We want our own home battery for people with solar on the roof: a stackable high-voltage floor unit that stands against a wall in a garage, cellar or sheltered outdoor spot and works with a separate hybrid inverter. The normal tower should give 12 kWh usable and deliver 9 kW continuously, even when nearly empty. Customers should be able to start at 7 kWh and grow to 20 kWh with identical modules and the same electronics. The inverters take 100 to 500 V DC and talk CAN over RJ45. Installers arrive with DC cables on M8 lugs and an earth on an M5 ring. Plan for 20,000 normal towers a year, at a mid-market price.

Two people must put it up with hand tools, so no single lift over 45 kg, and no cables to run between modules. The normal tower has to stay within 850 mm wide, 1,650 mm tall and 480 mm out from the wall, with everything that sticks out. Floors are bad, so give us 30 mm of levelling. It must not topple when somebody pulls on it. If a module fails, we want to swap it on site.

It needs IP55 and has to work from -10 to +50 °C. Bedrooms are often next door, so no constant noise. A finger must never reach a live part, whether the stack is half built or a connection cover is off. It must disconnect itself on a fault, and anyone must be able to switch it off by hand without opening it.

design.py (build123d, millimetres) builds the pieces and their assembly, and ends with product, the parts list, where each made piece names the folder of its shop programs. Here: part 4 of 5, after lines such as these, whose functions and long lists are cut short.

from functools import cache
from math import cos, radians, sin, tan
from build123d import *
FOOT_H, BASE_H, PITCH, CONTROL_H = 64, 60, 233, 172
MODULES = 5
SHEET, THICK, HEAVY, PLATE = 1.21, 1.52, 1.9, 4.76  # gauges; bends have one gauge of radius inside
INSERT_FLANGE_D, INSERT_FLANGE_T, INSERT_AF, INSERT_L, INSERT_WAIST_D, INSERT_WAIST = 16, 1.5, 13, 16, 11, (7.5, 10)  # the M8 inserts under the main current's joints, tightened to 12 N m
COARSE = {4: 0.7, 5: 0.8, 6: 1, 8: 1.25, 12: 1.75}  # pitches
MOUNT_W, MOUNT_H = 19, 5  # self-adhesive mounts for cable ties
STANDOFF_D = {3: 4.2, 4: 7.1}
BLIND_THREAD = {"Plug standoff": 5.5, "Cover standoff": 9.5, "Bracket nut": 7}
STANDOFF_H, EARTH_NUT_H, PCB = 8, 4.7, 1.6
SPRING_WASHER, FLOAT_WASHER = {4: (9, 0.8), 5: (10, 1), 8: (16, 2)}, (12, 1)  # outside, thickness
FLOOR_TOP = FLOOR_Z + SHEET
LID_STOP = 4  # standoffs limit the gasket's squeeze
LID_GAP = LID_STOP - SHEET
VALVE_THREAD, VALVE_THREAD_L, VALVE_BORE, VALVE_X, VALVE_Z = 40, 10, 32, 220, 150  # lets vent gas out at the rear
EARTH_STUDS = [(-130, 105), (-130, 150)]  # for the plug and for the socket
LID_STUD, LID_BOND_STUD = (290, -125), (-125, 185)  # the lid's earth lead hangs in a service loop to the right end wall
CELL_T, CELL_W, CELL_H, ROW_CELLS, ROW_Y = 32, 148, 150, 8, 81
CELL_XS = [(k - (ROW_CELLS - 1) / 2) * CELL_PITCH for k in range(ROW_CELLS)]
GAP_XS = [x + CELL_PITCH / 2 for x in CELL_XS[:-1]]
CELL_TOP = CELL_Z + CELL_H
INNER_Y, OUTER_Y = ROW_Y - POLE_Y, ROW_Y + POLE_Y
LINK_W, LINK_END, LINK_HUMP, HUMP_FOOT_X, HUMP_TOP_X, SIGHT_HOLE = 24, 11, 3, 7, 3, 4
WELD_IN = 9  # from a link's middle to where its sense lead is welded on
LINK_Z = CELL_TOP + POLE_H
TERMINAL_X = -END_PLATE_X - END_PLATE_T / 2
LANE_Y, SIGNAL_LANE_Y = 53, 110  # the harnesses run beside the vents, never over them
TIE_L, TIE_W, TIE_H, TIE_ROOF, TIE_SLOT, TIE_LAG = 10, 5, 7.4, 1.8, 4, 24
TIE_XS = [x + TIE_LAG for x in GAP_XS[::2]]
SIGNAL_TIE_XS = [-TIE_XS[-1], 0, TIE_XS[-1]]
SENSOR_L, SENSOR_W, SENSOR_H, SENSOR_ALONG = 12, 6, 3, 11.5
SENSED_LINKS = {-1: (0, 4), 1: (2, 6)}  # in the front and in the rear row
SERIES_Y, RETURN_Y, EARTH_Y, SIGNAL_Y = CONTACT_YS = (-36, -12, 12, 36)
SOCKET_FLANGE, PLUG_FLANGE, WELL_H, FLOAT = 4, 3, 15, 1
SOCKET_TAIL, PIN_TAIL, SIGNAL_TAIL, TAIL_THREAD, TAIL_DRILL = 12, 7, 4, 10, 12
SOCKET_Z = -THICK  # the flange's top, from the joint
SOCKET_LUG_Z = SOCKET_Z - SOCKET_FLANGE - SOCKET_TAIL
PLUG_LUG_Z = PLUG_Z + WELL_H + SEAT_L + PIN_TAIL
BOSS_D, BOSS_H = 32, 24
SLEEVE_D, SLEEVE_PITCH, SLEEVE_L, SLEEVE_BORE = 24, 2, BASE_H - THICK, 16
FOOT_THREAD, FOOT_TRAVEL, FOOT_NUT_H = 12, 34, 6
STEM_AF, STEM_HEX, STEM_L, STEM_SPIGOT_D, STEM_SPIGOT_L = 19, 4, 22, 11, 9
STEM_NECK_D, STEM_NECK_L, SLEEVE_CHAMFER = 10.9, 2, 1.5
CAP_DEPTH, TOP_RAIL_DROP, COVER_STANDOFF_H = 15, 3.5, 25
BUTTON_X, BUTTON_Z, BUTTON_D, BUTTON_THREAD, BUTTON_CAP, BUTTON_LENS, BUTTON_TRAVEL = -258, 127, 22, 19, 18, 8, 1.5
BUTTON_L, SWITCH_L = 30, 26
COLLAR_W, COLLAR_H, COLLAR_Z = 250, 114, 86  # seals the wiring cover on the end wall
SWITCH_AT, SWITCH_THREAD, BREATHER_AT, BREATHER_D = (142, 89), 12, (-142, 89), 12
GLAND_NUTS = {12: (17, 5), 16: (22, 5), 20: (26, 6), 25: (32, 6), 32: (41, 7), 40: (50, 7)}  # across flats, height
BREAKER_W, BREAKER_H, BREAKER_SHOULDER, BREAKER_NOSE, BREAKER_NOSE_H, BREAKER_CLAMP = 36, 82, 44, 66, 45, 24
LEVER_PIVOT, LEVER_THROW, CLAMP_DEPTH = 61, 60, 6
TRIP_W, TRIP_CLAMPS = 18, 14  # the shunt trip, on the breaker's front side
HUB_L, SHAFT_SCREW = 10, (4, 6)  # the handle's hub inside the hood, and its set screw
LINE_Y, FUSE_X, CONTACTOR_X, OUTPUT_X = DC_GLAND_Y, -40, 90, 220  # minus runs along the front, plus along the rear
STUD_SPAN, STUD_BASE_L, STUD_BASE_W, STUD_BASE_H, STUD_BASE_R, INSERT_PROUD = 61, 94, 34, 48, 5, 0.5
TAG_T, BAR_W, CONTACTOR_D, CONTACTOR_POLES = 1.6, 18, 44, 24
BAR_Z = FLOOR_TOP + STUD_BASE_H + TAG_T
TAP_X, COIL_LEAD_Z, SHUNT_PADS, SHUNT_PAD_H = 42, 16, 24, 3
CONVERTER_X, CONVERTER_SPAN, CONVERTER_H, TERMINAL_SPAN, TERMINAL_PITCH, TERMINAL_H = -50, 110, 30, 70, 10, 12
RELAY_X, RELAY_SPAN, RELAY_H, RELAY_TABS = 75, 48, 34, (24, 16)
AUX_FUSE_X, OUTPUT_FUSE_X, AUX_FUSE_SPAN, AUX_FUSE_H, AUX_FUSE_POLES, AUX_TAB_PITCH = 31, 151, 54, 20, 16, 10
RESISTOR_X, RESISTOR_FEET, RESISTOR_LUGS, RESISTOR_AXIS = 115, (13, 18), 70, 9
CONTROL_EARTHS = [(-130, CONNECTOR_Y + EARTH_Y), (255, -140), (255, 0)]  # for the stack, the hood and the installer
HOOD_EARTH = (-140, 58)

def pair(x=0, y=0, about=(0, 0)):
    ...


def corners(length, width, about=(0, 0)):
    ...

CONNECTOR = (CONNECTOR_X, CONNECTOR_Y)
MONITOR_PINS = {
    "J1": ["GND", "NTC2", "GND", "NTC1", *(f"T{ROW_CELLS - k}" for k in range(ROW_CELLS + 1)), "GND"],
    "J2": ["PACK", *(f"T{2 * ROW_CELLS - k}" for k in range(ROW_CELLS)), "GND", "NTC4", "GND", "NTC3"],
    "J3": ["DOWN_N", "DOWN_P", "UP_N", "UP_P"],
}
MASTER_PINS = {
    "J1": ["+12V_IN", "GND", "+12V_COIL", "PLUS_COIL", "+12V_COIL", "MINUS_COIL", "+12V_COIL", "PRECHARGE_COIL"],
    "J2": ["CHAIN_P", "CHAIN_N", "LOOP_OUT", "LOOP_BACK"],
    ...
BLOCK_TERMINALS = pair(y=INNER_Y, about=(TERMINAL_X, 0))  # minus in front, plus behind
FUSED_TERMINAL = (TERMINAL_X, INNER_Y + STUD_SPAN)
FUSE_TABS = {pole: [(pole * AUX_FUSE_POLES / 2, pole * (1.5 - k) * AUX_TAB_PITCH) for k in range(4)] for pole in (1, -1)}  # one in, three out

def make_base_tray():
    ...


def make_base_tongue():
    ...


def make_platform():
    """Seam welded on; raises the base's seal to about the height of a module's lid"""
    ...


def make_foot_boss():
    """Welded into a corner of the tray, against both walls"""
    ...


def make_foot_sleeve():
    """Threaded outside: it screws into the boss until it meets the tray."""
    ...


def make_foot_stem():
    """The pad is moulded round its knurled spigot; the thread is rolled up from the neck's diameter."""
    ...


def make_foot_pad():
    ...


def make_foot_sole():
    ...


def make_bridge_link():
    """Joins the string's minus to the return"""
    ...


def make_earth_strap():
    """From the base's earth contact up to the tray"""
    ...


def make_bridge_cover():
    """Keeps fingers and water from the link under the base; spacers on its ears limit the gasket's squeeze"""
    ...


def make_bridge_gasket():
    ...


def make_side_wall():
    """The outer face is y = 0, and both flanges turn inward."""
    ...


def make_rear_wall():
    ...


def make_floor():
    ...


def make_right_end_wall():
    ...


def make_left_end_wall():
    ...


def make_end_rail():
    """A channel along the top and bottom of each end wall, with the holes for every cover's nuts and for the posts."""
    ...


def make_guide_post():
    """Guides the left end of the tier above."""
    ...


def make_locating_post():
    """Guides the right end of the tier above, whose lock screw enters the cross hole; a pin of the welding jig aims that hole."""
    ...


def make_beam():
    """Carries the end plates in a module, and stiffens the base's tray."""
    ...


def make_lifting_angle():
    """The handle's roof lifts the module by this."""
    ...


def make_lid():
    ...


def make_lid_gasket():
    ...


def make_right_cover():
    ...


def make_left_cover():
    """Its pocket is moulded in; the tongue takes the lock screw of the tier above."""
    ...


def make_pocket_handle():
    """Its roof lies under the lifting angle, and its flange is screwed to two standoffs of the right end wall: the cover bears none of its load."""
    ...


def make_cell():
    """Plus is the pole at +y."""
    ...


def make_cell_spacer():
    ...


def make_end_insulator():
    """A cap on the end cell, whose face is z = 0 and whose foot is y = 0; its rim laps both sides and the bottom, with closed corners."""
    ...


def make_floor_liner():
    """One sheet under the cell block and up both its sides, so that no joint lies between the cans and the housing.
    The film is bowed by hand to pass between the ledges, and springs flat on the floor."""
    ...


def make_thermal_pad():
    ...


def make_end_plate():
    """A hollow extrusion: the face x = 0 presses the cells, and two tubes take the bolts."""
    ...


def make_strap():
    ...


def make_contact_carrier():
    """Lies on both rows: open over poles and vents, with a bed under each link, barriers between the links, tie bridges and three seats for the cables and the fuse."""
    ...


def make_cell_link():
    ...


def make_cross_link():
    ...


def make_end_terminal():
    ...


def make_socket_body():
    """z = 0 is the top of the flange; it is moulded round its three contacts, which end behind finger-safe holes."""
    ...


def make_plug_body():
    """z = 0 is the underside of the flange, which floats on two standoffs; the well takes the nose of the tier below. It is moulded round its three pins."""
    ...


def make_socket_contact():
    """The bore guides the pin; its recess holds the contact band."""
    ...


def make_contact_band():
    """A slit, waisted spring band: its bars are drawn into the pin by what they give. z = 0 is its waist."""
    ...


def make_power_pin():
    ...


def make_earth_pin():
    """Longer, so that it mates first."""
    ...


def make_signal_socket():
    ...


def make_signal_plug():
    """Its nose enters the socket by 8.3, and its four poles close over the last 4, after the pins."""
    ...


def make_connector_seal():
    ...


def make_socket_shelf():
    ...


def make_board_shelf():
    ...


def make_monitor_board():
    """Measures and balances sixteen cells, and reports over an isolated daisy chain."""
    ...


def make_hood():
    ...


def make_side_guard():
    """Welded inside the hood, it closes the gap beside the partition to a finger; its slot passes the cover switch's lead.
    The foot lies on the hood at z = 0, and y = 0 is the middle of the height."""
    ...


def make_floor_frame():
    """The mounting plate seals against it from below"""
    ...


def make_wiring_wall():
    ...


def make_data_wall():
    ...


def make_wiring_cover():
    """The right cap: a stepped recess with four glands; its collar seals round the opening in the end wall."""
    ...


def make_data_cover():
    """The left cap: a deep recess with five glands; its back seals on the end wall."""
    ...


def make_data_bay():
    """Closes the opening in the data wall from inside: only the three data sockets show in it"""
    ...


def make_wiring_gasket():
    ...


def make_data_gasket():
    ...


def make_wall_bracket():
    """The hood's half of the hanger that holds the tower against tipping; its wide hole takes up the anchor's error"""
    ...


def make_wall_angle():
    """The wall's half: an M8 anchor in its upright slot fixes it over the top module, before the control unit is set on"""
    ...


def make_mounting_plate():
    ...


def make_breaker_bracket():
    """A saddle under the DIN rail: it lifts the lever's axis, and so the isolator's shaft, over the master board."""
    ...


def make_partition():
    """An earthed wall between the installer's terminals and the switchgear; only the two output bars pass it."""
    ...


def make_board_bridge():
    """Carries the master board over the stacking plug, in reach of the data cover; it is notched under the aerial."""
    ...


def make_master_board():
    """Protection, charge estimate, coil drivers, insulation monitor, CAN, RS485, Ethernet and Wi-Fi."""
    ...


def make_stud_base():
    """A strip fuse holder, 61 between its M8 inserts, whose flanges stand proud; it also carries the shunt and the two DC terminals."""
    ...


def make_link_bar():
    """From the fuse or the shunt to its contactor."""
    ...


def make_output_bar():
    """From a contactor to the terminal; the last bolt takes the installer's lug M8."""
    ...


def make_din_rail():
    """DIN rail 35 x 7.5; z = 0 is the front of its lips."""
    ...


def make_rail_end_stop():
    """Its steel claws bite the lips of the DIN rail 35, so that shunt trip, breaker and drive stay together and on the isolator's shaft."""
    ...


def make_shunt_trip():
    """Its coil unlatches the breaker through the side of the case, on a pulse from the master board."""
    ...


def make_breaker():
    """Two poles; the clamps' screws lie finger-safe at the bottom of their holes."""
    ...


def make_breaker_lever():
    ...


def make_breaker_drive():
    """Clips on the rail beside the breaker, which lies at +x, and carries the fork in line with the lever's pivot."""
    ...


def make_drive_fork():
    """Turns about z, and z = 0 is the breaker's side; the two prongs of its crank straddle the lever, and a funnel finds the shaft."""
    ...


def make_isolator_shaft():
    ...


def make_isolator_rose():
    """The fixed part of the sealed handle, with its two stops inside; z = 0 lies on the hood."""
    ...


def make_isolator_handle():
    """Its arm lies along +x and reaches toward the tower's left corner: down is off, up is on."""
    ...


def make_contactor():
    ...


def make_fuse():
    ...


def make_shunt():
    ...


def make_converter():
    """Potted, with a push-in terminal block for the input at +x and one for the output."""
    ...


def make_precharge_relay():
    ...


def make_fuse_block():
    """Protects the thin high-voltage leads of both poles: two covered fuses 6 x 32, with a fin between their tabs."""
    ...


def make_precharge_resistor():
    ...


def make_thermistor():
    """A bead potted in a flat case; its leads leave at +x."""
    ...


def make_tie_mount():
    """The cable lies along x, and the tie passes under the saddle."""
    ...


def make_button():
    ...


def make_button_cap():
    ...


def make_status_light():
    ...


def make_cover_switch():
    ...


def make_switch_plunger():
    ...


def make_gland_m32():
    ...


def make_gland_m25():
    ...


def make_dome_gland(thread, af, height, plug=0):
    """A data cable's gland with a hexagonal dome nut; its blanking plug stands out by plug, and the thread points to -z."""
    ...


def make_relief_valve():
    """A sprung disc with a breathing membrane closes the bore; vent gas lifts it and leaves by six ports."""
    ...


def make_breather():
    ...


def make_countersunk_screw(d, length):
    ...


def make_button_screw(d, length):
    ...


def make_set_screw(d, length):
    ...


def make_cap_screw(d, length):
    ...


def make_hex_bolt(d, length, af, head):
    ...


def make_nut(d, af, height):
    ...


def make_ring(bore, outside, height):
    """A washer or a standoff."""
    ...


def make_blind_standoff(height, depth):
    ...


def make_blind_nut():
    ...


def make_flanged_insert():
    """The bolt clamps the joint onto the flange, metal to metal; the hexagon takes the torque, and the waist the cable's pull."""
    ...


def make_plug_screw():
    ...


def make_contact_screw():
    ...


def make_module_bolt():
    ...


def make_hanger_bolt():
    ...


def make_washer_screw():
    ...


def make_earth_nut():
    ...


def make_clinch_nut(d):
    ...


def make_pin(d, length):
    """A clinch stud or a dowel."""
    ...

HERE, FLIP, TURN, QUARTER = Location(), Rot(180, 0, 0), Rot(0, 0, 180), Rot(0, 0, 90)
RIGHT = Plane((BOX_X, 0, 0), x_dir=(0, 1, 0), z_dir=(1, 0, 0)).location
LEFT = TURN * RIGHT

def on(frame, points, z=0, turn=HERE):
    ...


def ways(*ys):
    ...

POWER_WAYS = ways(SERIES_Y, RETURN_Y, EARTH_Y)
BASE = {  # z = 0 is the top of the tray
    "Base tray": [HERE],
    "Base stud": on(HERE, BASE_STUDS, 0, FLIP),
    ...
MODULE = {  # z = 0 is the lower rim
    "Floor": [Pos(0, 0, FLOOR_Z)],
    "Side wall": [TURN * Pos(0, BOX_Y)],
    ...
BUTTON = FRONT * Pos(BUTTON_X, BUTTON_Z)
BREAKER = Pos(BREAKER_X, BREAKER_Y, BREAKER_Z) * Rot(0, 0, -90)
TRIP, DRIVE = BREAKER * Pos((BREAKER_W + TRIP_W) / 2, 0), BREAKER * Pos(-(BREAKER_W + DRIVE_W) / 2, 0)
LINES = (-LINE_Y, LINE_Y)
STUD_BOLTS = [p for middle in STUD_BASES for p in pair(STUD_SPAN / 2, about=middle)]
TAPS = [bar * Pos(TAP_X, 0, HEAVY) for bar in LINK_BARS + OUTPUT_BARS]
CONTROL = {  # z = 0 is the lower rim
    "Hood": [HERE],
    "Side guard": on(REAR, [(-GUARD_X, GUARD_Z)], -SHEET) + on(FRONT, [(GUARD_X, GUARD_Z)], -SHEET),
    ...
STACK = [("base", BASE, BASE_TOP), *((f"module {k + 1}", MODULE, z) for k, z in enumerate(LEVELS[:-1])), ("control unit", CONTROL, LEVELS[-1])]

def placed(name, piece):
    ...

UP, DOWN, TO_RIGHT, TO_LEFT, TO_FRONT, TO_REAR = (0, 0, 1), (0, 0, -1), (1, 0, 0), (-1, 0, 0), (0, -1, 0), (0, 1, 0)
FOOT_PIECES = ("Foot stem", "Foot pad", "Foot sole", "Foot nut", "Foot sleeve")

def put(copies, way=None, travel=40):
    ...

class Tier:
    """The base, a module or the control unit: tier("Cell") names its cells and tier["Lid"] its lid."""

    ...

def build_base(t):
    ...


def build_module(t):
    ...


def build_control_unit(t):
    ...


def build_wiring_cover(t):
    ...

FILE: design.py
# ================================================================ What moves
LIFT, RIGHT_LOCK_TURNS, LEFT_LOCK_TURNS = 120, 26, 18
COVER_OFF, COVER_SCREW_TURNS = 40, 60
FOOT_IN = 360 * FOOT_TRAVEL / SLEEVE_PITCH


def motions(tiers):
    """The bodies and joints: each tier lifts off the one below once its lock screws are out."""
    base, control = tiers[0], tiers[-1]
    bodies, joints = {t.name: t(*t.places) for t in tiers}, []

    def moves(t, name, copies, kind, place, axis, end, **more):
        bodies[name] = copies
        bodies[t.name] = [copy for copy in bodies[t.name] if copy not in copies]
        joints.append({"name": name, "type": kind, "on": t.name, "moves": name, "at": t.point(place), "axis": axis, **more} | ({"range": [0, end]} if end else {}))
        return {name: end}

    for k, foot in enumerate(zip(*map(base, FOOT_PIECES))):  # the fine thread locks itself under load
        moves(base, f"foot {k + 1}", list(foot), "screw", BASE["Foot boss"][k], UP, FOOT_IN, pitch=SLEEVE_PITCH)  # past its range the foot screws right out
    unscrewed = {}
    for k, (screw, place) in enumerate(zip(control("Wiring cover screw"), CONTROL["Wiring cover screw"]), 1):
        unscrewed |= moves(control, f"wiring cover screw {k}", [screw], "screw", place, TO_RIGHT, 360 * COVER_SCREW_TURNS, pitch=COARSE[4], comes_out=True)
    cover = control("Wiring cover", "Gland M32", "Gland nut M32", "Gland M25") + control("Gland nut M25")[:2]
    uncovered = unscrewed | moves(control, "wiring cover", cover, "slide", RIGHT * Pos(0, COLLAR_Z), TO_RIGHT, COVER_OFF, comes_out=True, after=unscrewed)
    for below, t in zip(tiers, tiers[1:]):
        unlocked = {}
        joints.append({"name": f"{t.name} lift", "type": "slide", "on": below.name, "moves": t.name, "at": [*CONNECTOR, t.z], "axis": UP, "range": [0, LIFT], "comes_out": True, "lifts_off": True, "after": unlocked})
        unlocked |= moves(t, f"{t.name} left lock", t("Left lock screw"), "screw", t.places["Left lock screw"][0], TO_LEFT, 360 * LEFT_LOCK_TURNS, pitch=COARSE[4], comes_out=True)
        lock, first = ("Control lock screw", uncovered) if t is control else ("Right lock screw", {})
        for side, screw, place in zip(("front", "rear"), t(lock), t.places[lock]):
            unlocked |= first | moves(t, f"{t.name} {side} lock", [screw], "screw", place, TO_RIGHT, 360 * RIGHT_LOCK_TURNS, pitch=COARSE[5], comes_out=True, after=first)
    isolator = control("Breaker lever", "Drive fork", "Isolator shaft", "Shaft screw", "Isolator handle")  # on one axis: 5 N at the handle's tip throws the toggle
    moves(control, "breaker", isolator, "hinge", CONTROL["Breaker lever"][0], TO_REAR, LEVER_THROW, holds_by=control("Breaker", "Breaker lever"))
    moves(control, "button", control("Button cap", "Status light"), "slide", BUTTON, TO_REAR, BUTTON_TRAVEL, holds_by=control("Button", "Button cap"))
    return bodies, joints


# ================================================================ Wiring
AMPS = 50
PLUS_WIRE, MINUS_WIRE, EARTH_WIRE, BOND_WIRE = "16 mm2 silicone orange 600 V", "16 mm2 silicone black 600 V", "10 mm2 flex green-yellow", "4 mm2 flex green-yellow"
HV_WIRE, FEED_WIRE, POWER_WIRE_D, SIGNAL_PITCH = "AWG20 600 V orange", "2.5 mm2 600 V orange", 7.6, 2.2
SIGNAL_PLUG_END, SIGNAL_SOCKET_END = (Pos(*ways(SIGNAL_Y)[0], z) for z in (PLUG_LUG_Z - PIN_TAIL + SIGNAL_TAIL, SOCKET_Z - SOCKET_FLANGE - SIGNAL_TAIL))


def wire_end(t, copy, by, at, out, **more):
    return {"on": copy, "by": by, "at": t.point(at), "out": out, **more}


def lug(t, copy, at, out, axis=UP, thread=5):
    return wire_end(t, copy, f"ring M{thread}", at, out, row=axis)


def own_leads(t, copy, at, out, row, pitch=SIGNAL_PITCH):
    return wire_end(t, copy, "lead", at, out, row=row, pitch=pitch)


def board_plug(board, ref, **more):
    return {"board": board, "ref": ref, **more}


def tie(t, copy, place, bundle, saddle=MOUNT_H):
    """A cable tie that holds a bundle of that diameter on a saddle, along the place's x."""
    return {"tie": copy, "at": t.point(place * Pos(0, 0, saddle + bundle / 2)), "along": list(place.x_axis.direction)}


def power_tie(t, mount):
    return {"tie": tie(t, t("Tie mount")[mount], t.places["Tie mount"][mount], POWER_WIRE_D)}


def harness(t, name, after, ends, runs, wires, holds=None, cover=None):
    """In a run, a tuple is a point of the tier through which the fitter leads it."""
    runs = [[t.point(Pos(*step)) if isinstance(step, tuple) else step for step in run] for run in runs]
    runs = [{"via": run, "cover": cover} if cover else run for run in runs]
    return {"name": f"{t.name} {name}", "after": after, "ends": ends, "holds": holds or {}, "runs": runs, "wires": wires}


def lead(t, name, net, wire, after, start, finish, *way, amps=AMPS, holds=None):
    """One cable with a crimped end at each side."""
    return harness(t, name, after, {"a": start, "b": finish}, [["a", *way, "b"]], [[net, "a.1", "b.1", wire, 0 if net == "PE" else amps]], holds)


def plug_lug(t, way, out):
    return lug(t, t("Power pin", "Earth pin")[way], Pos(*POWER_WAYS[way], PLUG_LUG_Z), out)


def loop_back(t):
    """The base closes the interlock loop."""
    splice = {"by": "splice", "at": t.point(SIGNAL_SOCKET_END * Pos(24, 6, -13)), "along": TO_RIGHT, "body": t.name}
    ends = {"socket": own_leads(t, t["Signal socket"], SIGNAL_SOCKET_END, DOWN, TO_REAR), "splice": splice}
    return harness(t, "loop", t["Contact screw"], ends, [["socket", 32, "splice"]], [["LOOP", f"socket.{pin}", "splice.1", "AWG24 yellow", 0.01] for pin in (3, 4)])


def sense_harness(t, row):
    """The taps and thermistors of one row: those on the outer links cross between two vents to the next tie in the lane."""
    side, ref, level = (-1, 1)[row], ("J1", "J2")[row], CELL_TOP + TIE_H + 2
    pins = MONITOR_PINS[ref]
    holds = {f"tie {k}": tie(t, t["Contact carrier"], Pos(x, side * LANE_Y, CELL_TOP), bundle, TIE_H) for k, (x, bundle) in enumerate(zip(TIE_XS, (3.3, 4.1, 5, 5.8)))}
    ends, wires = {"plug": board_plug(t["Monitor board"], ref, after=t["Block bolt"])}, []
    runs = [["tie 0", 70, "tie 1", 70, "tie 2", 70, "tie 3", (105, 120)[row], "plug"]]

    def tap(nets, copy, x, y, *way, hump=LINK_HUMP):
        ends[nets[0]] = wire_end(t, copy, "weld", Pos(x, side * y, LINK_Z + THICK + hump), (0, side * (1 if y < LANE_Y else -1), 0), row=TO_RIGHT, pitch=SIGNAL_PITCH)
        runs.append([nets[0], *way])
        for k, net in enumerate(nets, 1):
            wires.append([net, f"plug.{len(pins) - pins[::-1].index(net)}", f"{nets[0]}.{k}", "AWG24 " + {"GND": "black", "PACK": "red"}.get(net, "white"), 0.1])

    inner, outer = INNER_Y + WELD_IN, OUTER_Y - WELD_IN
    tap((["T0", "GND"], [f"T{2 * ROW_CELLS}", "PACK"])[row], t("End terminal")[row], TERMINAL_X + 2 * WELD_IN, inner, 64, "tie 0", hump=0)
    for k, (x, link) in enumerate(zip(GAP_XS, t("Cell link")[row * len(GAP_XS):])):
        net = f"T{(k + 1, 2 * ROW_CELLS - k - 1)[row]}"
        if k % 2:
            tap([net], link, x, inner, 68, f"tie {k // 2 + 1}")
        else:
            tap([net], link, x, outer, 88, (x, side * ROW_Y, level), f"tie {k // 2}")
    if row == 0:
        tap([f"T{ROW_CELLS}"], t["Cross link"], CELL_XS[-1] - WELD_IN, 0, 64, "tie 3")
    for n, link in enumerate(SENSED_LINKS[side], 2 * row):
        net = f"NTC{n + 1}"
        ends[net] = own_leads(t, t("Thermistor")[n], MODULE["Thermistor"][n] * Pos(SENSOR_L / 2, 0, SENSOR_H / 2), (0, -side, 0), TO_RIGHT)
        runs.append([net, 85, (GAP_XS[link] + 4, side * ROW_Y, level), f"tie {link // 2}"])
        wires += [[name, f"plug.{pins.index(net) + 1 - k}", f"{net}.{k + 1}", "AWG26 black", 0.001] for k, name in enumerate((net, "GND"))]
    return harness(t, f"sense row {row + 1}", t("Thermistor")[-1], ends, runs, wires, holds)


def signal_harness(t):
    """The daisy chain goes to the board and back; the interlock loop passes straight through."""
    ends = {"board": board_plug(t["Monitor board"], "J3"), "DOWN": own_leads(t, t["Signal plug"], SIGNAL_PLUG_END, UP, TO_REAR),
            "UP": own_leads(t, t["Signal socket"], Pos(0, 0, PITCH) * SIGNAL_SOCKET_END, DOWN, TO_REAR)}
    holds = {f"tie {k}": tie(t, t["Contact carrier"], Pos(x, SIGNAL_LANE_Y, CELL_TOP), 3.4, TIE_H) for k, x in enumerate(SIGNAL_TIE_XS)}
    holds["mount"] = tie(t, t["Tie mount"], MODULE["Tie mount"][0], 3.4)
    runs = [["DOWN", 145, "mount", 75, "tie 0", 128, "tie 1", 128, "tie 2", 130, "board"], ["mount", 135, "UP"]]
    wires = [[net, f"board.{pin}", f"{net[:-2]}.{'PN'.index(net[-1]) + 1}", f"AWG24 {'blue' if pin % 2 else 'white'}", 0.01] for pin, net in enumerate(MONITOR_PINS["J3"], 1)]
    wires += [[net, f"DOWN.{pin}", f"UP.{pin}", "AWG24 yellow", 0.01] for pin, net in ((3, "LOOP_OUT"), (4, "LOOP_BACK"))]
    return harness(t, "signals", t["Block bolt"], ends, runs, wires, holds, cover="twisted")


def module_leads(t, number):
    def socket_lug(way, out):
        return lug(t, t("Socket contact")[way], Pos(*POWER_WAYS[way], PITCH + SOCKET_LUG_Z), out, DOWN)

    minus = lug(t, t["Module bolt"], Pos(*BLOCK_TERMINALS[0], LINK_Z + THICK), TO_LEFT, thread=8)
    plus = lug(t, t("Module bolt")[-1], Pos(*FUSED_TERMINAL, LINK_Z + THICK + TAG_T), (-1, -0.6, 0), thread=8)
    low, high = (lug(t, copy, LEFT * Pos(*p, -SHEET), out, TO_RIGHT) for copy, p, out in zip(t("Earth stud"), EARTH_STUDS, (DOWN, UP)))
    wall = lug(t, t("Earth stud")[2], RIGHT * Pos(*LID_BOND_STUD, -SHEET), DOWN, TO_LEFT)
    lid = lug(t, t("Earth stud")[3], Pos(*LID_STUD, PITCH + LID_GAP), TO_LEFT, DOWN)
    after, aslant = t["Module bolt"], (-1, 0.8, 0)
    return [
        lead(t, "minus", f"B{number - 1}", MINUS_WIRE, after, plug_lug(t, 0, TO_FRONT), minus, 130, "tie", 105, holds=power_tie(t, 1)),
        lead(t, "plus", f"B{number}", PLUS_WIRE, after, plus, socket_lug(0, (1, 0.4, 0)), 122),
        lead(t, "return", "B0", MINUS_WIRE, after, plug_lug(t, 1, TO_LEFT), socket_lug(1, TO_LEFT), 105, "tie", 115, holds=power_tie(t, 2)),
        lead(t, "plug earth", "PE", EARTH_WIRE, after, plug_lug(t, 2, aslant), low, 105),
        lead(t, "socket earth", "PE", EARTH_WIRE, after, socket_lug(2, aslant), high, 110),
        lead(t, "lid earth", "PE", BOND_WIRE, after, wall, lid, 195, (272, LID_STUD[1], 160)),
        sense_harness(t, 0), sense_harness(t, 1), signal_harness(t),
    ]


def control_power(t):
    def clamp(pole, side):
        return wire_end(t, t["Breaker"], "ferrule", BREAKER * Pos(pole * BREAKER_W / 4, side * (BREAKER_H / 2 - CLAMP_DEPTH), BREAKER_CLAMP), (side, 0, 0))

    shunt, fuse = (lug(t, t("Terminal bolt")[k], Pos(*STUD_BOLTS[k], BAR_Z), out, thread=8) for k, out in ((0, TO_LEFT), (2, (-1, 1, 0))))
    after, studs = t["Plate nut"], t("Earth stud")
    return [
        lead(t, "plus in", f"B{MODULES}", PLUS_WIRE, after, plug_lug(t, 0, (-1, -1, 0)), clamp(-1, -1), 155, (-305, -45, 42)),
        lead(t, "minus in", "B0", MINUS_WIRE, after, plug_lug(t, 1, TO_LEFT), clamp(1, -1), 78, "tie", 175, (-308, -85, 25), holds=power_tie(t, 5)),
        lead(t, "plus out", "DC+", PLUS_WIRE, after, clamp(-1, 1), fuse, 340, (-140, -55, 110), (-125, 70, 125), (-118, 120, 85)),
        lead(t, "minus out", "DC-", MINUS_WIRE, after, clamp(1, 1), shunt, 120),
        lead(t, "earth", "PE", EARTH_WIRE, after, plug_lug(t, 2, TO_RIGHT), lug(t, studs[0], Pos(*CONTROL_EARTHS[0], FLOOR_TOP), TO_LEFT), 120),
        lead(t, "hood earth", "PE", BOND_WIRE, t["Lid screw"], lug(t, studs[1], Pos(*CONTROL_EARTHS[1], FLOOR_TOP), TO_RIGHT), lug(t, studs[-1], RIGHT * Pos(*HOOD_EARTH, -SHEET), DOWN, TO_LEFT), 85),
    ]


def control_wiring(t):
    """High voltage runs along the front corridor and 12 V along the rear one."""
    board, after = t["Master board"], t["Plate nut"]
    minus_link, plus_link, minus_out, plus_out = (lug(t, bar, tap, (0, -tap.position.Y / LINE_Y, 0), thread=4) for bar, tap in zip(t("Link bar", "Output bar"), TAPS))
    terminals = on(HERE, corners(TERMINAL_SPAN, TERMINAL_PITCH, (CONVERTER_X, 0)), FLOOR_TOP + CONVERTER_H + TERMINAL_H - 2)
    out_minus, out_plus, in_minus, in_plus = (wire_end(t, t["Converter"], "spring", terminal, UP) for terminal in terminals)
    relay_in, relay_feed, relay_out, relay_return = (wire_end(t, t["Precharge relay"], "spade 4.8", Pos(*p, FLOOR_TOP + RELAY_H + 2), UP) for p in corners(*RELAY_TABS, (RELAY_X, 0)))
    string_plus, string_minus, output_plus, output_minus = (
        [wire_end(t, t[fuse], "spade 4.8", tab, UP) for tab in on(CONTROL[fuse][0], FUSE_TABS[pole], AUX_FUSE_H + 2)] for fuse in ("Auxiliary fuse", "Output fuse") for pole in (1, -1))
    trip_feed, trip_return = (wire_end(t, t["Shunt trip"], "ferrule", TRIP * Pos(0, BREAKER_H / 2 - CLAMP_DEPTH, BREAKER_CLAMP + s * TRIP_CLAMPS / 2), TO_RIGHT) for s in (-1, 1))
    resistor_in, resistor_out = (wire_end(t, t["Precharge resistor"], "solder", Pos(RESISTOR_X, s * RESISTOR_LUGS / 2, FLOOR_TOP + RESISTOR_AXIS), (0, s, 0)) for s in (-1, 1))
    shunt_n, shunt_p = (wire_end(t, t["Shunt"], "solder", Pos(*p, BAR_Z + SHUNT_PAD_H), TO_REAR, row=TO_RIGHT, pitch=2.4) for p in pair(SHUNT_PADS / 2, about=(FUSE_X, -LINE_Y)))
    minus_coil, plus_coil = (own_leads(t, copy, Pos(CONTACTOR_X - CONTACTOR_D / 2 - 2, y, FLOOR_TOP + COIL_LEAD_Z), TO_LEFT, TO_REAR) for copy, y in zip(t("Contactor"), LINES))

    def ties(*bundles):
        return {f"tie {k}": tie(t, t("Tie mount")[k], CONTROL["Tie mount"][k], bundle) for k, bundle in bundles}

    def wires_of(ref, wire, amps, *targets):
        return [[net, f"{ref}.{pin}", target, wire.format(colour), amps] for pin, (net, (target, colour)) in enumerate(zip(MASTER_PINS[ref], targets), 1)]

    high = harness(
        t, "high voltage", after,
        {"J5": board_plug(board, "J5"), "J6": board_plug(board, "J6"), "string": string_plus[3], "plus out": output_plus[3], "minus out": output_minus[1],
         "shunt minus": shunt_n, "shunt plus": shunt_p},
        [["J6", 150, "tie 2", 87, "tie 3", 82, "tie 4", 115, "minus out"], ["tie 4", 130, "plus out"], ["string", 90, "tie 3"],
         ["J5", 135, "tie 2"], ["tie 2", 115, "shunt minus"], ["tie 2", 130, "shunt plus"]],
        [["FUSED+", "J6.1", "string.1", HV_WIRE, 0.001], ["OUT+", "J6.3", "plus out.1", HV_WIRE, 0.001], ["OUT-", "J6.5", "minus out.1", HV_WIRE, 0.001],
         *wires_of("J5", "AWG22 600 V {}", 0.01, ("shunt minus.1", "black"), ("shunt minus.2", "blue"), ("shunt plus.1", "white"))],
        ties((2, 7.4), (3, 5.3), (4, 4.4)))
    low = harness(
        t, "12 V", after,
        {"J1": board_plug(board, "J1"), "12 V": out_plus, "0 V": out_minus, "plus coil": plus_coil, "minus coil": minus_coil, "relay feed": relay_feed, "relay return": relay_return},
        [["J1", 115, "tie 0", 127, "tie 1", 70, "plus coil"], ["J1", 125, "12 V"], ["J1", 135, "0 V"], ["tie 1", 150, "minus coil"], ["tie 1", 85, "relay feed"], ["tie 1", 100, "relay return"]],
        wires_of("J1", "AWG22 {}", 1.5, ("12 V.1", "red"), ("0 V.1", "black"), ("plus coil.1", "red"), ("plus coil.2", "brown"),
                 ("minus coil.1", "red"), ("minus coil.2", "blue"), ("relay feed.1", "red"), ("relay return.1", "grey")),
        ties((0, 4.6), (1, 4.6)))
    return [
        high, low,
        lead(t, "auxiliary feed", "STRING+", FEED_WIRE, after, plus_link, string_plus[0], 80, amps=1.2),
        lead(t, "auxiliary return", "STRING-", FEED_WIRE, after, minus_link, string_minus[0], 80, amps=0.2),
        lead(t, "output plus tap", "TERMINAL+", FEED_WIRE, after, plus_out, output_plus[0], 80, amps=1),
        lead(t, "output minus tap", "TERMINAL-", FEED_WIRE, after, minus_out, output_minus[0], 80, amps=0.001),
        lead(t, "precharge feed", "FUSED+", HV_WIRE, after, string_plus[2], relay_in, 60, amps=1),
        lead(t, "converter plus", "FUSED+", HV_WIRE, after, string_plus[1], in_plus, 85, amps=0.2),
        lead(t, "converter minus", "FUSED-", HV_WIRE, after, string_minus[1], in_minus, 65, amps=0.2),
        lead(t, "precharge", "PRECHARGE", HV_WIRE, after, relay_out, resistor_in, 105, amps=1),
        lead(t, "precharge out", "OUT+", HV_WIRE, after, resistor_out, output_plus[1], 100, amps=1),
        harness(t, "trip", after, {"J10": board_plug(board, "J10"), "feed": trip_feed, "return": trip_return},
                [["J10", 135, (-225, -38, 45), "tie 6"], ["tie 6", 95, "feed"], ["tie 6", 110, "return"]],
                wires_of("J10", "AWG22 600 V {}", 1, ("feed.1", "red"), ("return.1", "violet")), ties((6, 3.8))),
        harness(t, "signals", after, {"J2": board_plug(board, "J2"), "plug": own_leads(t, t["Signal plug"], SIGNAL_PLUG_END, UP, TO_REAR)}, [["plug", 90, (-295, 105, 68), "J2"]],
                wires_of("J2", "AWG24 {}", 0.01, ("plug.1", "white"), ("plug.2", "blue"), ("plug.3", "yellow"), ("plug.4", "yellow")), cover="twisted"),
        harness(t, "cover switch", t["Lid gasket"], {"J3": board_plug(board, "J3"), "switch": own_leads(t, t["Cover switch"], CONTROL["Cover switch"][0] * Pos(0, 0, -SWITCH_L), TO_LEFT, UP)},
                [["switch", 130, "tie 7", 142, "tie 8", 142, "tie 9", 215, "J3"]], wires_of("J3", "AWG24 {}", 0.01, ("switch.1", "yellow"), ("switch.2", "black")), ties((7, 2.8), (8, 2.8), (9, 2.8))),
        harness(t, "button", t["Lid gasket"], {"J4": board_plug(board, "J4"), "button": own_leads(t, t["Button"], BUTTON * Pos(0, 0, -BUTTON_L), TO_REAR, TO_RIGHT)}, [["button", 135, "tie 10", 275, (-140, -120, 30), (-200, -45, 60), "J4"]],
                wires_of("J4", "AWG24 {}", 0.03, *((f"button.{pin}", colour) for pin, colour in enumerate(("green", "black", "red", "white", "blue"), 1))), ties((10, 4.8)), "sleeve"),
    ]


# ================================================================ Materials and finishes
STEEL, GALVANISED, COPPER, PC_ABS, NYLON = "steel DC01", "galvanised steel DX51D", "copper ETP", "PC-ABS V0", "PA6-GF30 V0"
WHITE, WHITE_PLASTIC, DARK, DARK_PLASTIC = "#f4f4f4 paint", "#f4f4f4 plastic", "#454545 paint", "#454545 plastic"
BLACK, FOAM, TINNED = "black plastic", "black rubber", "tin"
PUSH_BUTTON = "sealed momentary push button switch 19 mm with white and blue LED 12 V"
DOOR_SWITCH = "sealed plunger switch M12, 12 V 0.1 A"
DC_BREAKER = "DC circuit breaker, 2 poles, not polarised, 63 A 500 V 10 kA"
ROTARY_DRIVE = "lateral rotary operating mechanism for the DC circuit breaker, for a 6 mm square shaft"
ROTARY_HANDLE = "sealed rotary isolator handle for a 6 mm square shaft, with gasket, IP65"


def made(folder, material, finish, **more):
    return {"folder": folder, "material": material, "finish": finish, **more}


def bought(name, **more):
    return {"bought": name, **more}


def thread(male, d, pitch, z0, z1, at=(0, 0)):
    return [{"male": male, "d": d, "pitch": pitch, "from": [*at, z0], "to": [*at, z1]}]


def screw_with_washer(name, d, length, washer):
    return bought(name, finish="stainless steel", material="stainless steel 304", threads=thread(True, d, COARSE[d], 0, washer[1] - length))


def blind_standoff(height, depth):
    return bought(f"blind self-clinching standoff M4 x {height}", finish="zinc steel", material="mild steel S235", threads=thread(False, 4, COARSE[4], height, height - depth))


def locknut(d):
    return {"finish": BLACK, "material": "PA6", "threads": thread(False, d, 1.5, 0, GLAND_NUTS[d][1])}


CONTACTOR_THREADS = [t for p in pair(CONTACTOR_POLES / 2) for t in thread(False, 5, COARSE[5], STUD_BASE_H + TAG_T, STUD_BASE_H + TAG_T - 10, p)]
FLANGED_INSERT = bought("flanged hexagon insert M8 x 16 for moulding in, brass, tinned", finish=TINNED, material="brass C360", grams=13, threads=thread(False, 8, COARSE[8], 0, -INSERT_L))
POWER_BOLT = screw_with_washer("hexagon bolt M8 x 16 with captive conical washer", 8, 16, SPRING_WASHER[8])
WASHER_SCREW = screw_with_washer("button head screw M4 x 8 with captive conical washer", 4, 8, SPRING_WASHER[4])
BLIND_NUT = bought("blind self-clinching nut M5", finish="zinc steel", material="mild steel S235", threads=thread(False, 5, COARSE[5], -0.9, BLIND_THREAD["Bracket nut"]))
FUSE_BLOCK = bought("covered fuse block, 2 poles, with time-lag fuses 6 x 32, 4 A 500 V DC 10 kA", finish=BLACK, material="PBT-GF30", grams=32)

if __name__ == "__main__":
    assembly = Compound(children=[
        *placed("Base tray", make_base_tray()),  # Base tray
        *placed("Base tongue", make_base_tongue()),  # Base tongue
        *placed("Base post", make_locating_post()),  # Base post
        *placed("Base guide post", make_guide_post()),  # Base guide post
        *placed("Base stiffener", make_beam()),  # Base stiffener
        *placed("Platform", make_platform()),  # Platform
        *placed("Foot boss", make_foot_boss()),  # Foot boss
        *placed("Foot sleeve", make_foot_sleeve()),  # Foot sleeve
        *placed("Foot stem", make_foot_stem()),  # Foot stem
        *placed("Foot pad", make_foot_pad()),  # Foot pad
        *placed("Foot sole", make_foot_sole()),  # Foot sole
        *placed("Foot nut", make_nut(FOOT_THREAD, 18, FOOT_NUT_H)),  # Foot nut
        *placed("Bridge link", make_bridge_link()),  # Bridge link
        *placed("Earth strap", make_earth_strap()),  # Earth strap
        *placed("Bridge cover", make_bridge_cover()),  # Bridge cover
        *placed("Bridge gasket", make_bridge_gasket()),  # Bridge gasket
        *placed("Base stud", make_pin(4, 12)),  # Base stud
        *placed("Base nut", make_nut(4, 7, 5)),  # Base nut
        *placed("Floor", make_floor()),  # Floor
        *placed("Side wall", make_side_wall()),  # Side wall
        *placed("Rear wall", make_rear_wall()),  # Rear wall
        *placed("Right end wall", make_right_end_wall()),  # Right end wall
        *placed("Left end wall", make_left_end_wall()),  # Left end wall
        *placed("End rail", make_end_rail()),  # End rail
        *placed("Lifting angle", make_lifting_angle()),  # Lifting angle
        *placed("Beam", make_beam()),  # Beam
        *placed("Lid", make_lid()),  # Lid
        *placed("Locating post", make_locating_post()),  # Locating post
        *placed("Guide post", make_guide_post()),  # Guide post
        *placed("Lid gasket", make_lid_gasket()),  # Lid gasket
        *placed("Right cover", make_right_cover()),  # Right cover
        *placed("Left cover", make_left_cover()),  # Left cover
        *placed("Pocket handle", make_pocket_handle()),  # Pocket handle
        *placed("Handle standoff", make_blind_standoff(COVER_STANDOFF_H, BLIND_THREAD["Cover standoff"])),  # Handle standoff
        *placed("Handle screw", make_washer_screw()),  # Handle screw
        *placed("Beam nut", make_clinch_nut(6)),  # Beam nut
        *placed("Right rail nut", make_clinch_nut(5)),  # Right rail nut
        *placed("Rail nut", make_clinch_nut(4)),  # Rail nut
        *placed("Lid standoff", make_ring(4, STANDOFF_D[4], LID_STOP)),  # Lid standoff
        *placed("Lid screw", make_button_screw(4, 6)),  # Lid screw
        *placed("Right cover screw", make_countersunk_screw(5, 20)),  # Right cover screw
        *placed("Right lock screw", make_countersunk_screw(5, 20)),  # Right lock screw
        *placed("Left cover screw", make_countersunk_screw(4, 12)),  # Left cover screw
        *placed("Left lock screw", make_countersunk_screw(4, 12)),  # Left lock screw
        *placed("Control lock screw", make_button_screw(5, 16)),  # Control lock screw
        *placed("Relief valve", make_relief_valve()),  # Relief valve
        *placed("Relief valve nut", make_nut(VALVE_THREAD, *GLAND_NUTS[VALVE_THREAD])),  # Relief valve nut
        *placed("Breather", make_breather()),  # Breather
        *placed("Breather nut", make_nut(BREATHER_D, *GLAND_NUTS[BREATHER_D])),  # Breather nut
        *placed("Cell", make_cell()),  # Cell
        *placed("Cell spacer", make_cell_spacer()),  # Cell spacer
        *placed("End insulator", make_end_insulator()),  # End insulator
        *placed("Floor liner", make_floor_liner()),  # Floor liner
        *placed("Thermal pad", make_thermal_pad()),  # Thermal pad
        *placed("End plate", make_end_plate()),  # End plate
        *placed("Strap", make_strap()),  # Strap
        *placed("Block bolt", make_cap_screw(6, 140)),  # Block bolt
        *placed("Contact carrier", make_contact_carrier()),  # Contact carrier
        *placed("Terminal insert", make_flanged_insert()),  # Terminal insert
        *placed("Cell link", make_cell_link()),  # Cell link
        *placed("Cross link", make_cross_link()),  # Cross link
        *placed("End terminal", make_end_terminal()),  # End terminal
        *placed("Module fuse", make_fuse()),  # Module fuse
        *placed("Module bolt", make_module_bolt()),  # Module bolt
        *placed("Thermistor", make_thermistor()),  # Thermistor
        *placed("Tie mount", make_tie_mount()),  # Tie mount
        *placed("Socket body", make_socket_body()),  # Socket body
        *placed("Plug body", make_plug_body()),  # Plug body
        *placed("Socket contact", make_socket_contact()),  # Socket contact
        *placed("Contact band", make_contact_band()),  # Contact band
        *placed("Power pin", make_power_pin()),  # Power pin
        *placed("Earth pin", make_earth_pin()),  # Earth pin
        *placed("Signal socket", make_signal_socket()),  # Signal socket
        *placed("Signal plug", make_signal_plug()),  # Signal plug
        *placed("Plug seal", make_connector_seal()),  # Plug seal
        *placed("Socket seal", make_connector_seal()),  # Socket seal
        *placed("Stack seal", make_connector_seal()),  # Stack seal
        *placed("Plug standoff", make_blind_standoff(STANDOFF_H, BLIND_THREAD["Plug standoff"])),  # Plug standoff

        *placed("Plug screw", make_plug_screw()),  # Plug screw
        *placed("Socket nut", make_clinch_nut(4)),  # Socket nut
        *placed("Socket screw", make_button_screw(4, 8)),  # Socket screw
        *placed("Contact screw", make_contact_screw()),  # Contact screw
        *placed("Socket shelf", make_socket_shelf()),  # Socket shelf
        *placed("Board shelf", make_board_shelf()),  # Board shelf
        *placed("Shelf stud", make_pin(5, 12)),  # Shelf stud
        *placed("Shelf nut", make_nut(5, 8, 6.2)),  # Shelf nut
        *placed("Earth stud", make_pin(5, 12)),  # Earth stud
        *placed("Earth nut", make_earth_nut()),  # Earth nut
        *placed("Monitor board", make_monitor_board()),  # Monitor board
        *placed("Board standoff", make_ring(3, STANDOFF_D[3], STANDOFF_H)),  # Board standoff
        *placed("Board screw", make_button_screw(3, 6)),  # Board screw
        *placed("Hood", make_hood()),  # Hood
        *placed("Side guard", make_side_guard()),  # Side guard
        *placed("Floor frame", make_floor_frame()),  # Floor frame
        *placed("Wiring wall", make_wiring_wall()),  # Wiring wall
        *placed("Data wall", make_data_wall()),  # Data wall
        *placed("Data bay", make_data_bay()),  # Data bay
        *placed("Bay stud", make_pin(4, 12)),  # Bay stud
        *placed("Bay nut", make_nut(4, 7, 5)),  # Bay nut
        *placed("Control rail", make_end_rail()),  # Control rail
        *placed("Wall bracket", make_wall_bracket()),  # Wall bracket
        *placed("Wall angle", make_wall_angle()),  # Wall angle
        *placed("Hanger nut", make_clinch_nut(6)),  # Hanger nut
        *placed("Hanger bolt", make_hanger_bolt()),  # Hanger bolt
        *placed("Bracket nut", make_blind_nut()),  # Bracket nut
        *placed("Bracket screw", make_hex_bolt(5, 10, 8, 3.5)),  # Bracket screw
        *placed("Wiring cover", make_wiring_cover()),  # Wiring cover
        *placed("Data cover", make_data_cover()),  # Data cover
        *placed("Wiring gasket", make_wiring_gasket()),  # Wiring gasket
        *placed("Data gasket", make_data_gasket()),  # Data gasket
        *placed("Cover standoff", make_blind_standoff(COVER_STANDOFF_H, BLIND_THREAD["Cover standoff"])),  # Cover standoff
        *placed("Wiring cover screw", make_countersunk_screw(4, 16)),  # Wiring cover screw
        *placed("Gland M32", make_gland_m32()),  # Gland M32
        *placed("Gland nut M32", make_nut(32, *GLAND_NUTS[32])),  # Gland nut M32
        *placed("Gland M25", make_gland_m25()),  # Gland M25
        *placed("Gland nut M25", make_nut(25, *GLAND_NUTS[25])),  # Gland nut M25
        *placed("Data gland M25", make_dome_gland(25, 30, 34)),  # Data gland M25
        *placed("Gland M20", make_dome_gland(20, 25, 30)),  # Gland M20
        *placed("Gland nut M20", make_nut(20, *GLAND_NUTS[20])),  # Gland nut M20
        *placed("Gland M16", make_dome_gland(16, 20, 26, plug=5)),  # Gland M16
        *placed("Gland nut M16", make_nut(16, *GLAND_NUTS[16])),  # Gland nut M16
        *placed("Button", make_button()),  # Button
        *placed("Button cap", make_button_cap()),  # Button cap
        *placed("Status light", make_status_light()),  # Status light
        *placed("Button nut", make_nut(BUTTON_THREAD, 22, 3)),  # Button nut
        *placed("Cover switch", make_cover_switch()),  # Cover switch
        *placed("Switch plunger", make_switch_plunger()),  # Switch plunger
        *placed("Switch nut", make_nut(SWITCH_THREAD, *GLAND_NUTS[SWITCH_THREAD])),  # Switch nut
        *placed("Mounting plate", make_mounting_plate()),  # Mounting plate
        *placed("Breaker bracket", make_breaker_bracket()),  # Breaker bracket
        *placed("Board bridge", make_board_bridge()),  # Board bridge
        *placed("Partition", make_partition()),  # Partition
        *placed("Plate stud", make_pin(4, 12)),  # Plate stud
        *placed("Plate nut", make_nut(4, 7, 5)),  # Plate nut
        *placed("Master board", make_master_board()),  # Master board
        *placed("DIN rail", make_din_rail()),  # DIN rail
        *placed("DIN rail nut", make_clinch_nut(4)),  # DIN rail nut
        *placed("DIN rail screw", make_button_screw(4, 6)),  # DIN rail screw
        *placed("Breaker", make_breaker()),  # Breaker
        *placed("Breaker lever", make_breaker_lever()),  # Breaker lever
        *placed("Shunt trip", make_shunt_trip()),  # Shunt trip
        *placed("Breaker drive", make_breaker_drive()),  # Breaker drive
        *placed("Rail end stop", make_rail_end_stop()),  # Rail end stop
        *placed("Drive fork", make_drive_fork()),  # Drive fork
        *placed("Isolator shaft", make_isolator_shaft()),  # Isolator shaft
        *placed("Shaft screw", make_set_screw(*SHAFT_SCREW)),  # Shaft screw
        *placed("Isolator rose", make_isolator_rose()),  # Isolator rose
        *placed("Isolator handle", make_isolator_handle()),  # Isolator handle
        *placed("Isolator nut", make_blind_nut()),  # Isolator nut
        *placed("Isolator screw", make_button_screw(5, 12)),  # Isolator screw
        *placed("Stud base", make_stud_base()),  # Stud base
        *placed("Stud base insert", make_flanged_insert()),  # Stud base insert
        *placed("Fuse", make_fuse()),  # Fuse
        *placed("Shunt", make_shunt()),  # Shunt
        *placed("Contactor", make_contactor()),  # Contactor
        *placed("Link bar", make_link_bar()),  # Link bar
        *placed("Output bar", make_output_bar()),  # Output bar
        *placed("Tap nut", make_clinch_nut(4)),  # Tap nut
        *placed("Tap screw", make_washer_screw()),  # Tap screw
        *placed("Bar washer", make_ring(8.4, 16, TAG_T)),  # Bar washer
        *placed("Terminal bolt", make_module_bolt()),  # Terminal bolt
        *placed("Converter", make_converter()),  # Converter
        *placed("Auxiliary fuse", make_fuse_block()),  # Auxiliary fuse
        *placed("Output fuse", make_fuse_block()),  # Output fuse
        *placed("Precharge relay", make_precharge_relay()),  # Precharge relay
        *placed("Precharge resistor", make_precharge_resistor()),  # Precharge resistor
    ])

    tiers = [Tier(k) for k in range(len(STACK))]
    base, *modules, control = tiers
    stacking = [put(build_base(base))]
    for tier in modules:
        stacking += [put(build_module(tier), UP), put(tier("Right lock screw"), TO_RIGHT), put(tier("Left lock screw"), TO_LEFT)]
    stacking += [put(build_control_unit(control), UP), put(control("Left lock screw"), TO_LEFT), put(control("Control lock screw"), TO_RIGHT),
                 put(build_wiring_cover(control), TO_RIGHT), put(control("Wiring cover screw"), TO_RIGHT)]
    for angle, nut in zip(control("Wall angle"), control("Hanger nut")):  # on site they are on the wall first, and the brackets come down on them
        stacking.append(put(control.pressed(angle, [nut], DOWN), DOWN))
    stacking.append(put(control("Hanger bolt"), UP))
    bodies, joints = motions(tiers)
    top_lifts = [joint for joint in joints if joint["name"].endswith("lift")][-2:]
    unlocked = top_lifts[0]["after"] | top_lifts[1]["after"]

    product = {
        "name": "Stackable high-voltage home battery",
        "yearly": 20000,
        "pieces": {
            # The seals of "foam" are a soft, self-adhesive, closed-cell EPDM sponge (25 kPa at a quarter's squeeze)
            # Screws without a spring washer have a pre-applied locking patch, which also seals the lid screws' threads
            "Base tray": made("base_tray", STEEL, DARK),
            "Base tongue": made("base_tongue", "mild steel S235", DARK),
            "Base post": made("locating_post", "cold-heading steel C10C", DARK),
            "Base guide post": made("guide_post", "cold-heading steel C10C", DARK),
            "Base stiffener": made("beam", STEEL, DARK),
            "Platform": made("platform", "mild steel S235", DARK),
            "Foot boss": made("foot_boss", "mild steel S235", DARK, threads=thread(False, SLEEVE_D, SLEEVE_PITCH, 0, BOSS_H)),
            "Foot sleeve": made("foot_sleeve", "free-cutting steel 11SMnPb30", "black zinc flake",
                                threads=thread(True, SLEEVE_D, SLEEVE_PITCH, 0, SLEEVE_L) + thread(False, FOOT_THREAD, COARSE[FOOT_THREAD], 0, STEM_L)),
            "Foot stem": made("foot_stem", "cold-heading steel C10C", "zinc steel", threads=thread(True, FOOT_THREAD, COARSE[FOOT_THREAD], STEM_HEX + STEM_NECK_L, STEM_HEX + STEM_L)),
            "Foot pad": made("foot_pad", "PA6-GF30", BLACK),
            "Foot sole": made("foot_sole", "rubber EPDM", "black rubber"),
            "Foot nut": bought("ISO4035 M12"),
            "Bridge link": made("bridge_link", COPPER, TINNED),
            "Earth strap": made("earth_strap", COPPER, TINNED),
            "Bridge cover": made("bridge_cover", PC_ABS, BLACK),
            "Bridge gasket": made("bridge_gasket", "foam", FOAM),
            "Base stud": bought("STUD M4x12"),
            "Base nut": bought("ISO10511 M4"),
            "Floor": made("floor", STEEL, WHITE),
            "Side wall": made("side_wall", STEEL, WHITE),
            "Rear wall": made("rear_wall", STEEL, WHITE),
            "Right end wall": made("right_end_wall", STEEL, WHITE),
            "Left end wall": made("left_end_wall", STEEL, WHITE),
            "End rail": made("end_rail", STEEL, WHITE),
            "Lifting angle": made("lifting_angle", STEEL, WHITE),
            "Beam": made("beam", STEEL, WHITE),
            "Lid": made("lid", STEEL, WHITE),
            "Locating post": made("locating_post", "cold-heading steel C10C", WHITE),
            "Guide post": made("guide_post", "cold-heading steel C10C", WHITE),
            "Lid gasket": made("lid_gasket", "foam", FOAM),
            "Right cover": made("right_cover", PC_ABS, WHITE_PLASTIC),
            "Left cover": made("left_cover", PC_ABS, WHITE_PLASTIC),
            "Pocket handle": made("pocket_handle", PC_ABS, WHITE_PLASTIC),
            "Handle standoff": blind_standoff(COVER_STANDOFF_H, BLIND_THREAD["Cover standoff"]),
            "Handle screw": WASHER_SCREW,
            "Beam nut": bought("CLINCH M6"),
            "Right rail nut": bought("CLINCH M5"),
            "Rail nut": bought("CLINCH M4"),
            "Lid standoff": bought("STANDOFF M4x4"),
            "Lid screw": bought("ISO7380 M4x6", finish="stainless steel"),
            "Right cover screw": bought("ISO10642 M5x20", finish="stainless steel"),
            "Right lock screw": bought("ISO10642 M5x20", finish="stainless steel"),
            "Left cover screw": bought("ISO10642 M4x12", finish="stainless steel"),
            "Left lock screw": bought("ISO10642 M4x12", finish="stainless steel"),
            "Control lock screw": bought("ISO7380 M5x16", finish="stainless steel"),
            "Relief valve": bought("battery pressure relief vent M40 x 1.5 with seal and breather membrane, opens at 4 kPa, IP67", finish=BLACK, material="PPS-GF40", grams=30,
                                   threads=thread(True, VALVE_THREAD, 1.5, 0, -VALVE_THREAD_L)),
            "Relief valve nut": bought("nylon locknut M40 x 1.5", **locknut(VALVE_THREAD)),
            "Breather": bought("membrane breather vent M12 x 1.5", finish=BLACK, material="PA6", grams=3, threads=thread(True, BREATHER_D, 1.5, 0, -9)),
            "Breather nut": bought("nylon locknut M12 x 1.5", **locknut(BREATHER_D)),
            "Cell": bought("prismatic LFP cell 3.2 V 56 Ah, 32 x 148 x 150, weld poles", finish="#1f4fb4 plastic", material="aluminium 3003-H14", grams=1280),
            "Cell spacer": made("cell_spacer", "foam", "light grey rubber"),  # firm microcellular polyurethane, 75 kPa at a third's squeeze
            "End insulator": made("end_insulator", PC_ABS, "#d8c23a plastic"),
            "Floor liner": made("floor_liner", "PC V0", "#d8c23a plastic", flexible=True),
            "Thermal pad": made("thermal_pad", "rubber", "grey rubber"),  # a self-adhesive, filled acrylic rubber
            "End plate": made("end_plate", "aluminium 6063-T6", "aluminium"),
            "Strap": bought("polyester strapping 16 x 0.8, friction welded", finish="#1f8a5a plastic", material="PET", grams=16, flexible=True),
            "Block bolt": bought("ISO4762 M6x140", finish="zinc steel"),
            "Contact carrier": made("contact_carrier", NYLON, BLACK),
            "Terminal insert": FLANGED_INSERT,
            "Cell link": made("cell_link", "aluminium 1350", "aluminium"),
            "Cross link": made("cross_link", "aluminium 1350", "aluminium"),
            "End terminal": made("end_terminal", "aluminium 1350", "nickel"),
            "Module fuse": bought("bolted DC fuse 100 A 500 V 20 kA, 61 between holes", finish="white ceramic", material="copper", grams=45),
            "Module bolt": POWER_BOLT,
            "Thermistor": bought("NTC thermistor 10 k in a flat case, with leads", finish=BLACK, material="PBT-GF30", grams=0.5),
            "Tie mount": bought("self-adhesive tie mount 19 x 19", finish="white plastic", material="PA6", grams=0.8),
            "Socket body": made("socket_body", NYLON, BLACK),
            "Plug body": made("plug_body", NYLON, BLACK),
            "Socket contact": made("socket_contact", "copper CuCr1Zr", "silver", threads=thread(False, 5, COARSE[5], -SOCKET_TAIL, TAIL_THREAD - SOCKET_TAIL)),
            "Contact band": bought("louvre contact band for a 6 mm pin, silver plated, 100 A", finish="silver", material="beryllium copper", grams=0.3, flexible=True),
            "Power pin": made("power_pin", COPPER, "silver", threads=thread(False, 5, COARSE[5], -PIN_TAIL, TAIL_THREAD - PIN_TAIL)),
            "Earth pin": made("earth_pin", COPPER, "silver", threads=thread(False, 5, COARSE[5], -PIN_TAIL, TAIL_THREAD - PIN_TAIL)),
            "Signal socket": bought("blind-mate signal socket insert, 4 poles, keyed, with leads", finish=BLACK, material="PBT-GF30", grams=5),
            "Signal plug": bought("blind-mate signal plug insert, 4 poles, keyed, with leads", finish=BLACK, material="PBT-GF30", grams=4),
            "Plug seal": made("connector_seal", "foam", FOAM),
            "Socket seal": made("connector_seal", "foam", FOAM),
            "Stack seal": made("connector_seal", "foam", FOAM),
            "Plug standoff": blind_standoff(STANDOFF_H, BLIND_THREAD["Plug standoff"]),
            "Plug screw": screw_with_washer("button head screw M4 x 5 with captive large washer", 4, 5, FLOAT_WASHER),
            "Socket nut": bought("CLINCH M4"),
            "Socket screw": bought("ISO7380 M4x8"),
            "Contact screw": screw_with_washer("socket cap screw M5 x 10 with captive conical washer", 5, 10, SPRING_WASHER[5]),
            "Socket shelf": made("socket_shelf", GALVANISED, "zinc steel"),
            "Board shelf": made("board_shelf", GALVANISED, "zinc steel"),
            "Shelf stud": bought("STUD M5x12"),
            "Shelf nut": bought("ISO7040 M5"),
            "Earth stud": bought("STUD M5x12"),
            "Earth nut": bought("hexagon nut M5 with captive conical washer", finish="stainless steel", material="stainless steel 304",
                                threads=thread(False, 5, COARSE[5], SPRING_WASHER[5][1], SPRING_WASHER[5][1] + EARTH_NUT_H)),
            "Monitor board": made("monitor_board", "FR4", "green"),
            "Board standoff": bought("STANDOFF M3x8"),
            "Board screw": bought("ISO7380 M3x6"),
            "Hood": made("hood", STEEL, DARK),
            "Side guard": made("side_guard", STEEL, DARK),
            "Floor frame": made("floor_frame", STEEL, DARK),
            "Wiring wall": made("wiring_wall", STEEL, DARK),
            "Data wall": made("data_wall", STEEL, DARK),
            "Data bay": made("data_bay", PC_ABS, BLACK),
            "Bay stud": bought("STUD M4x12"),
            "Bay nut": bought("ISO10511 M4"),
            "Control rail": made("end_rail", STEEL, DARK),
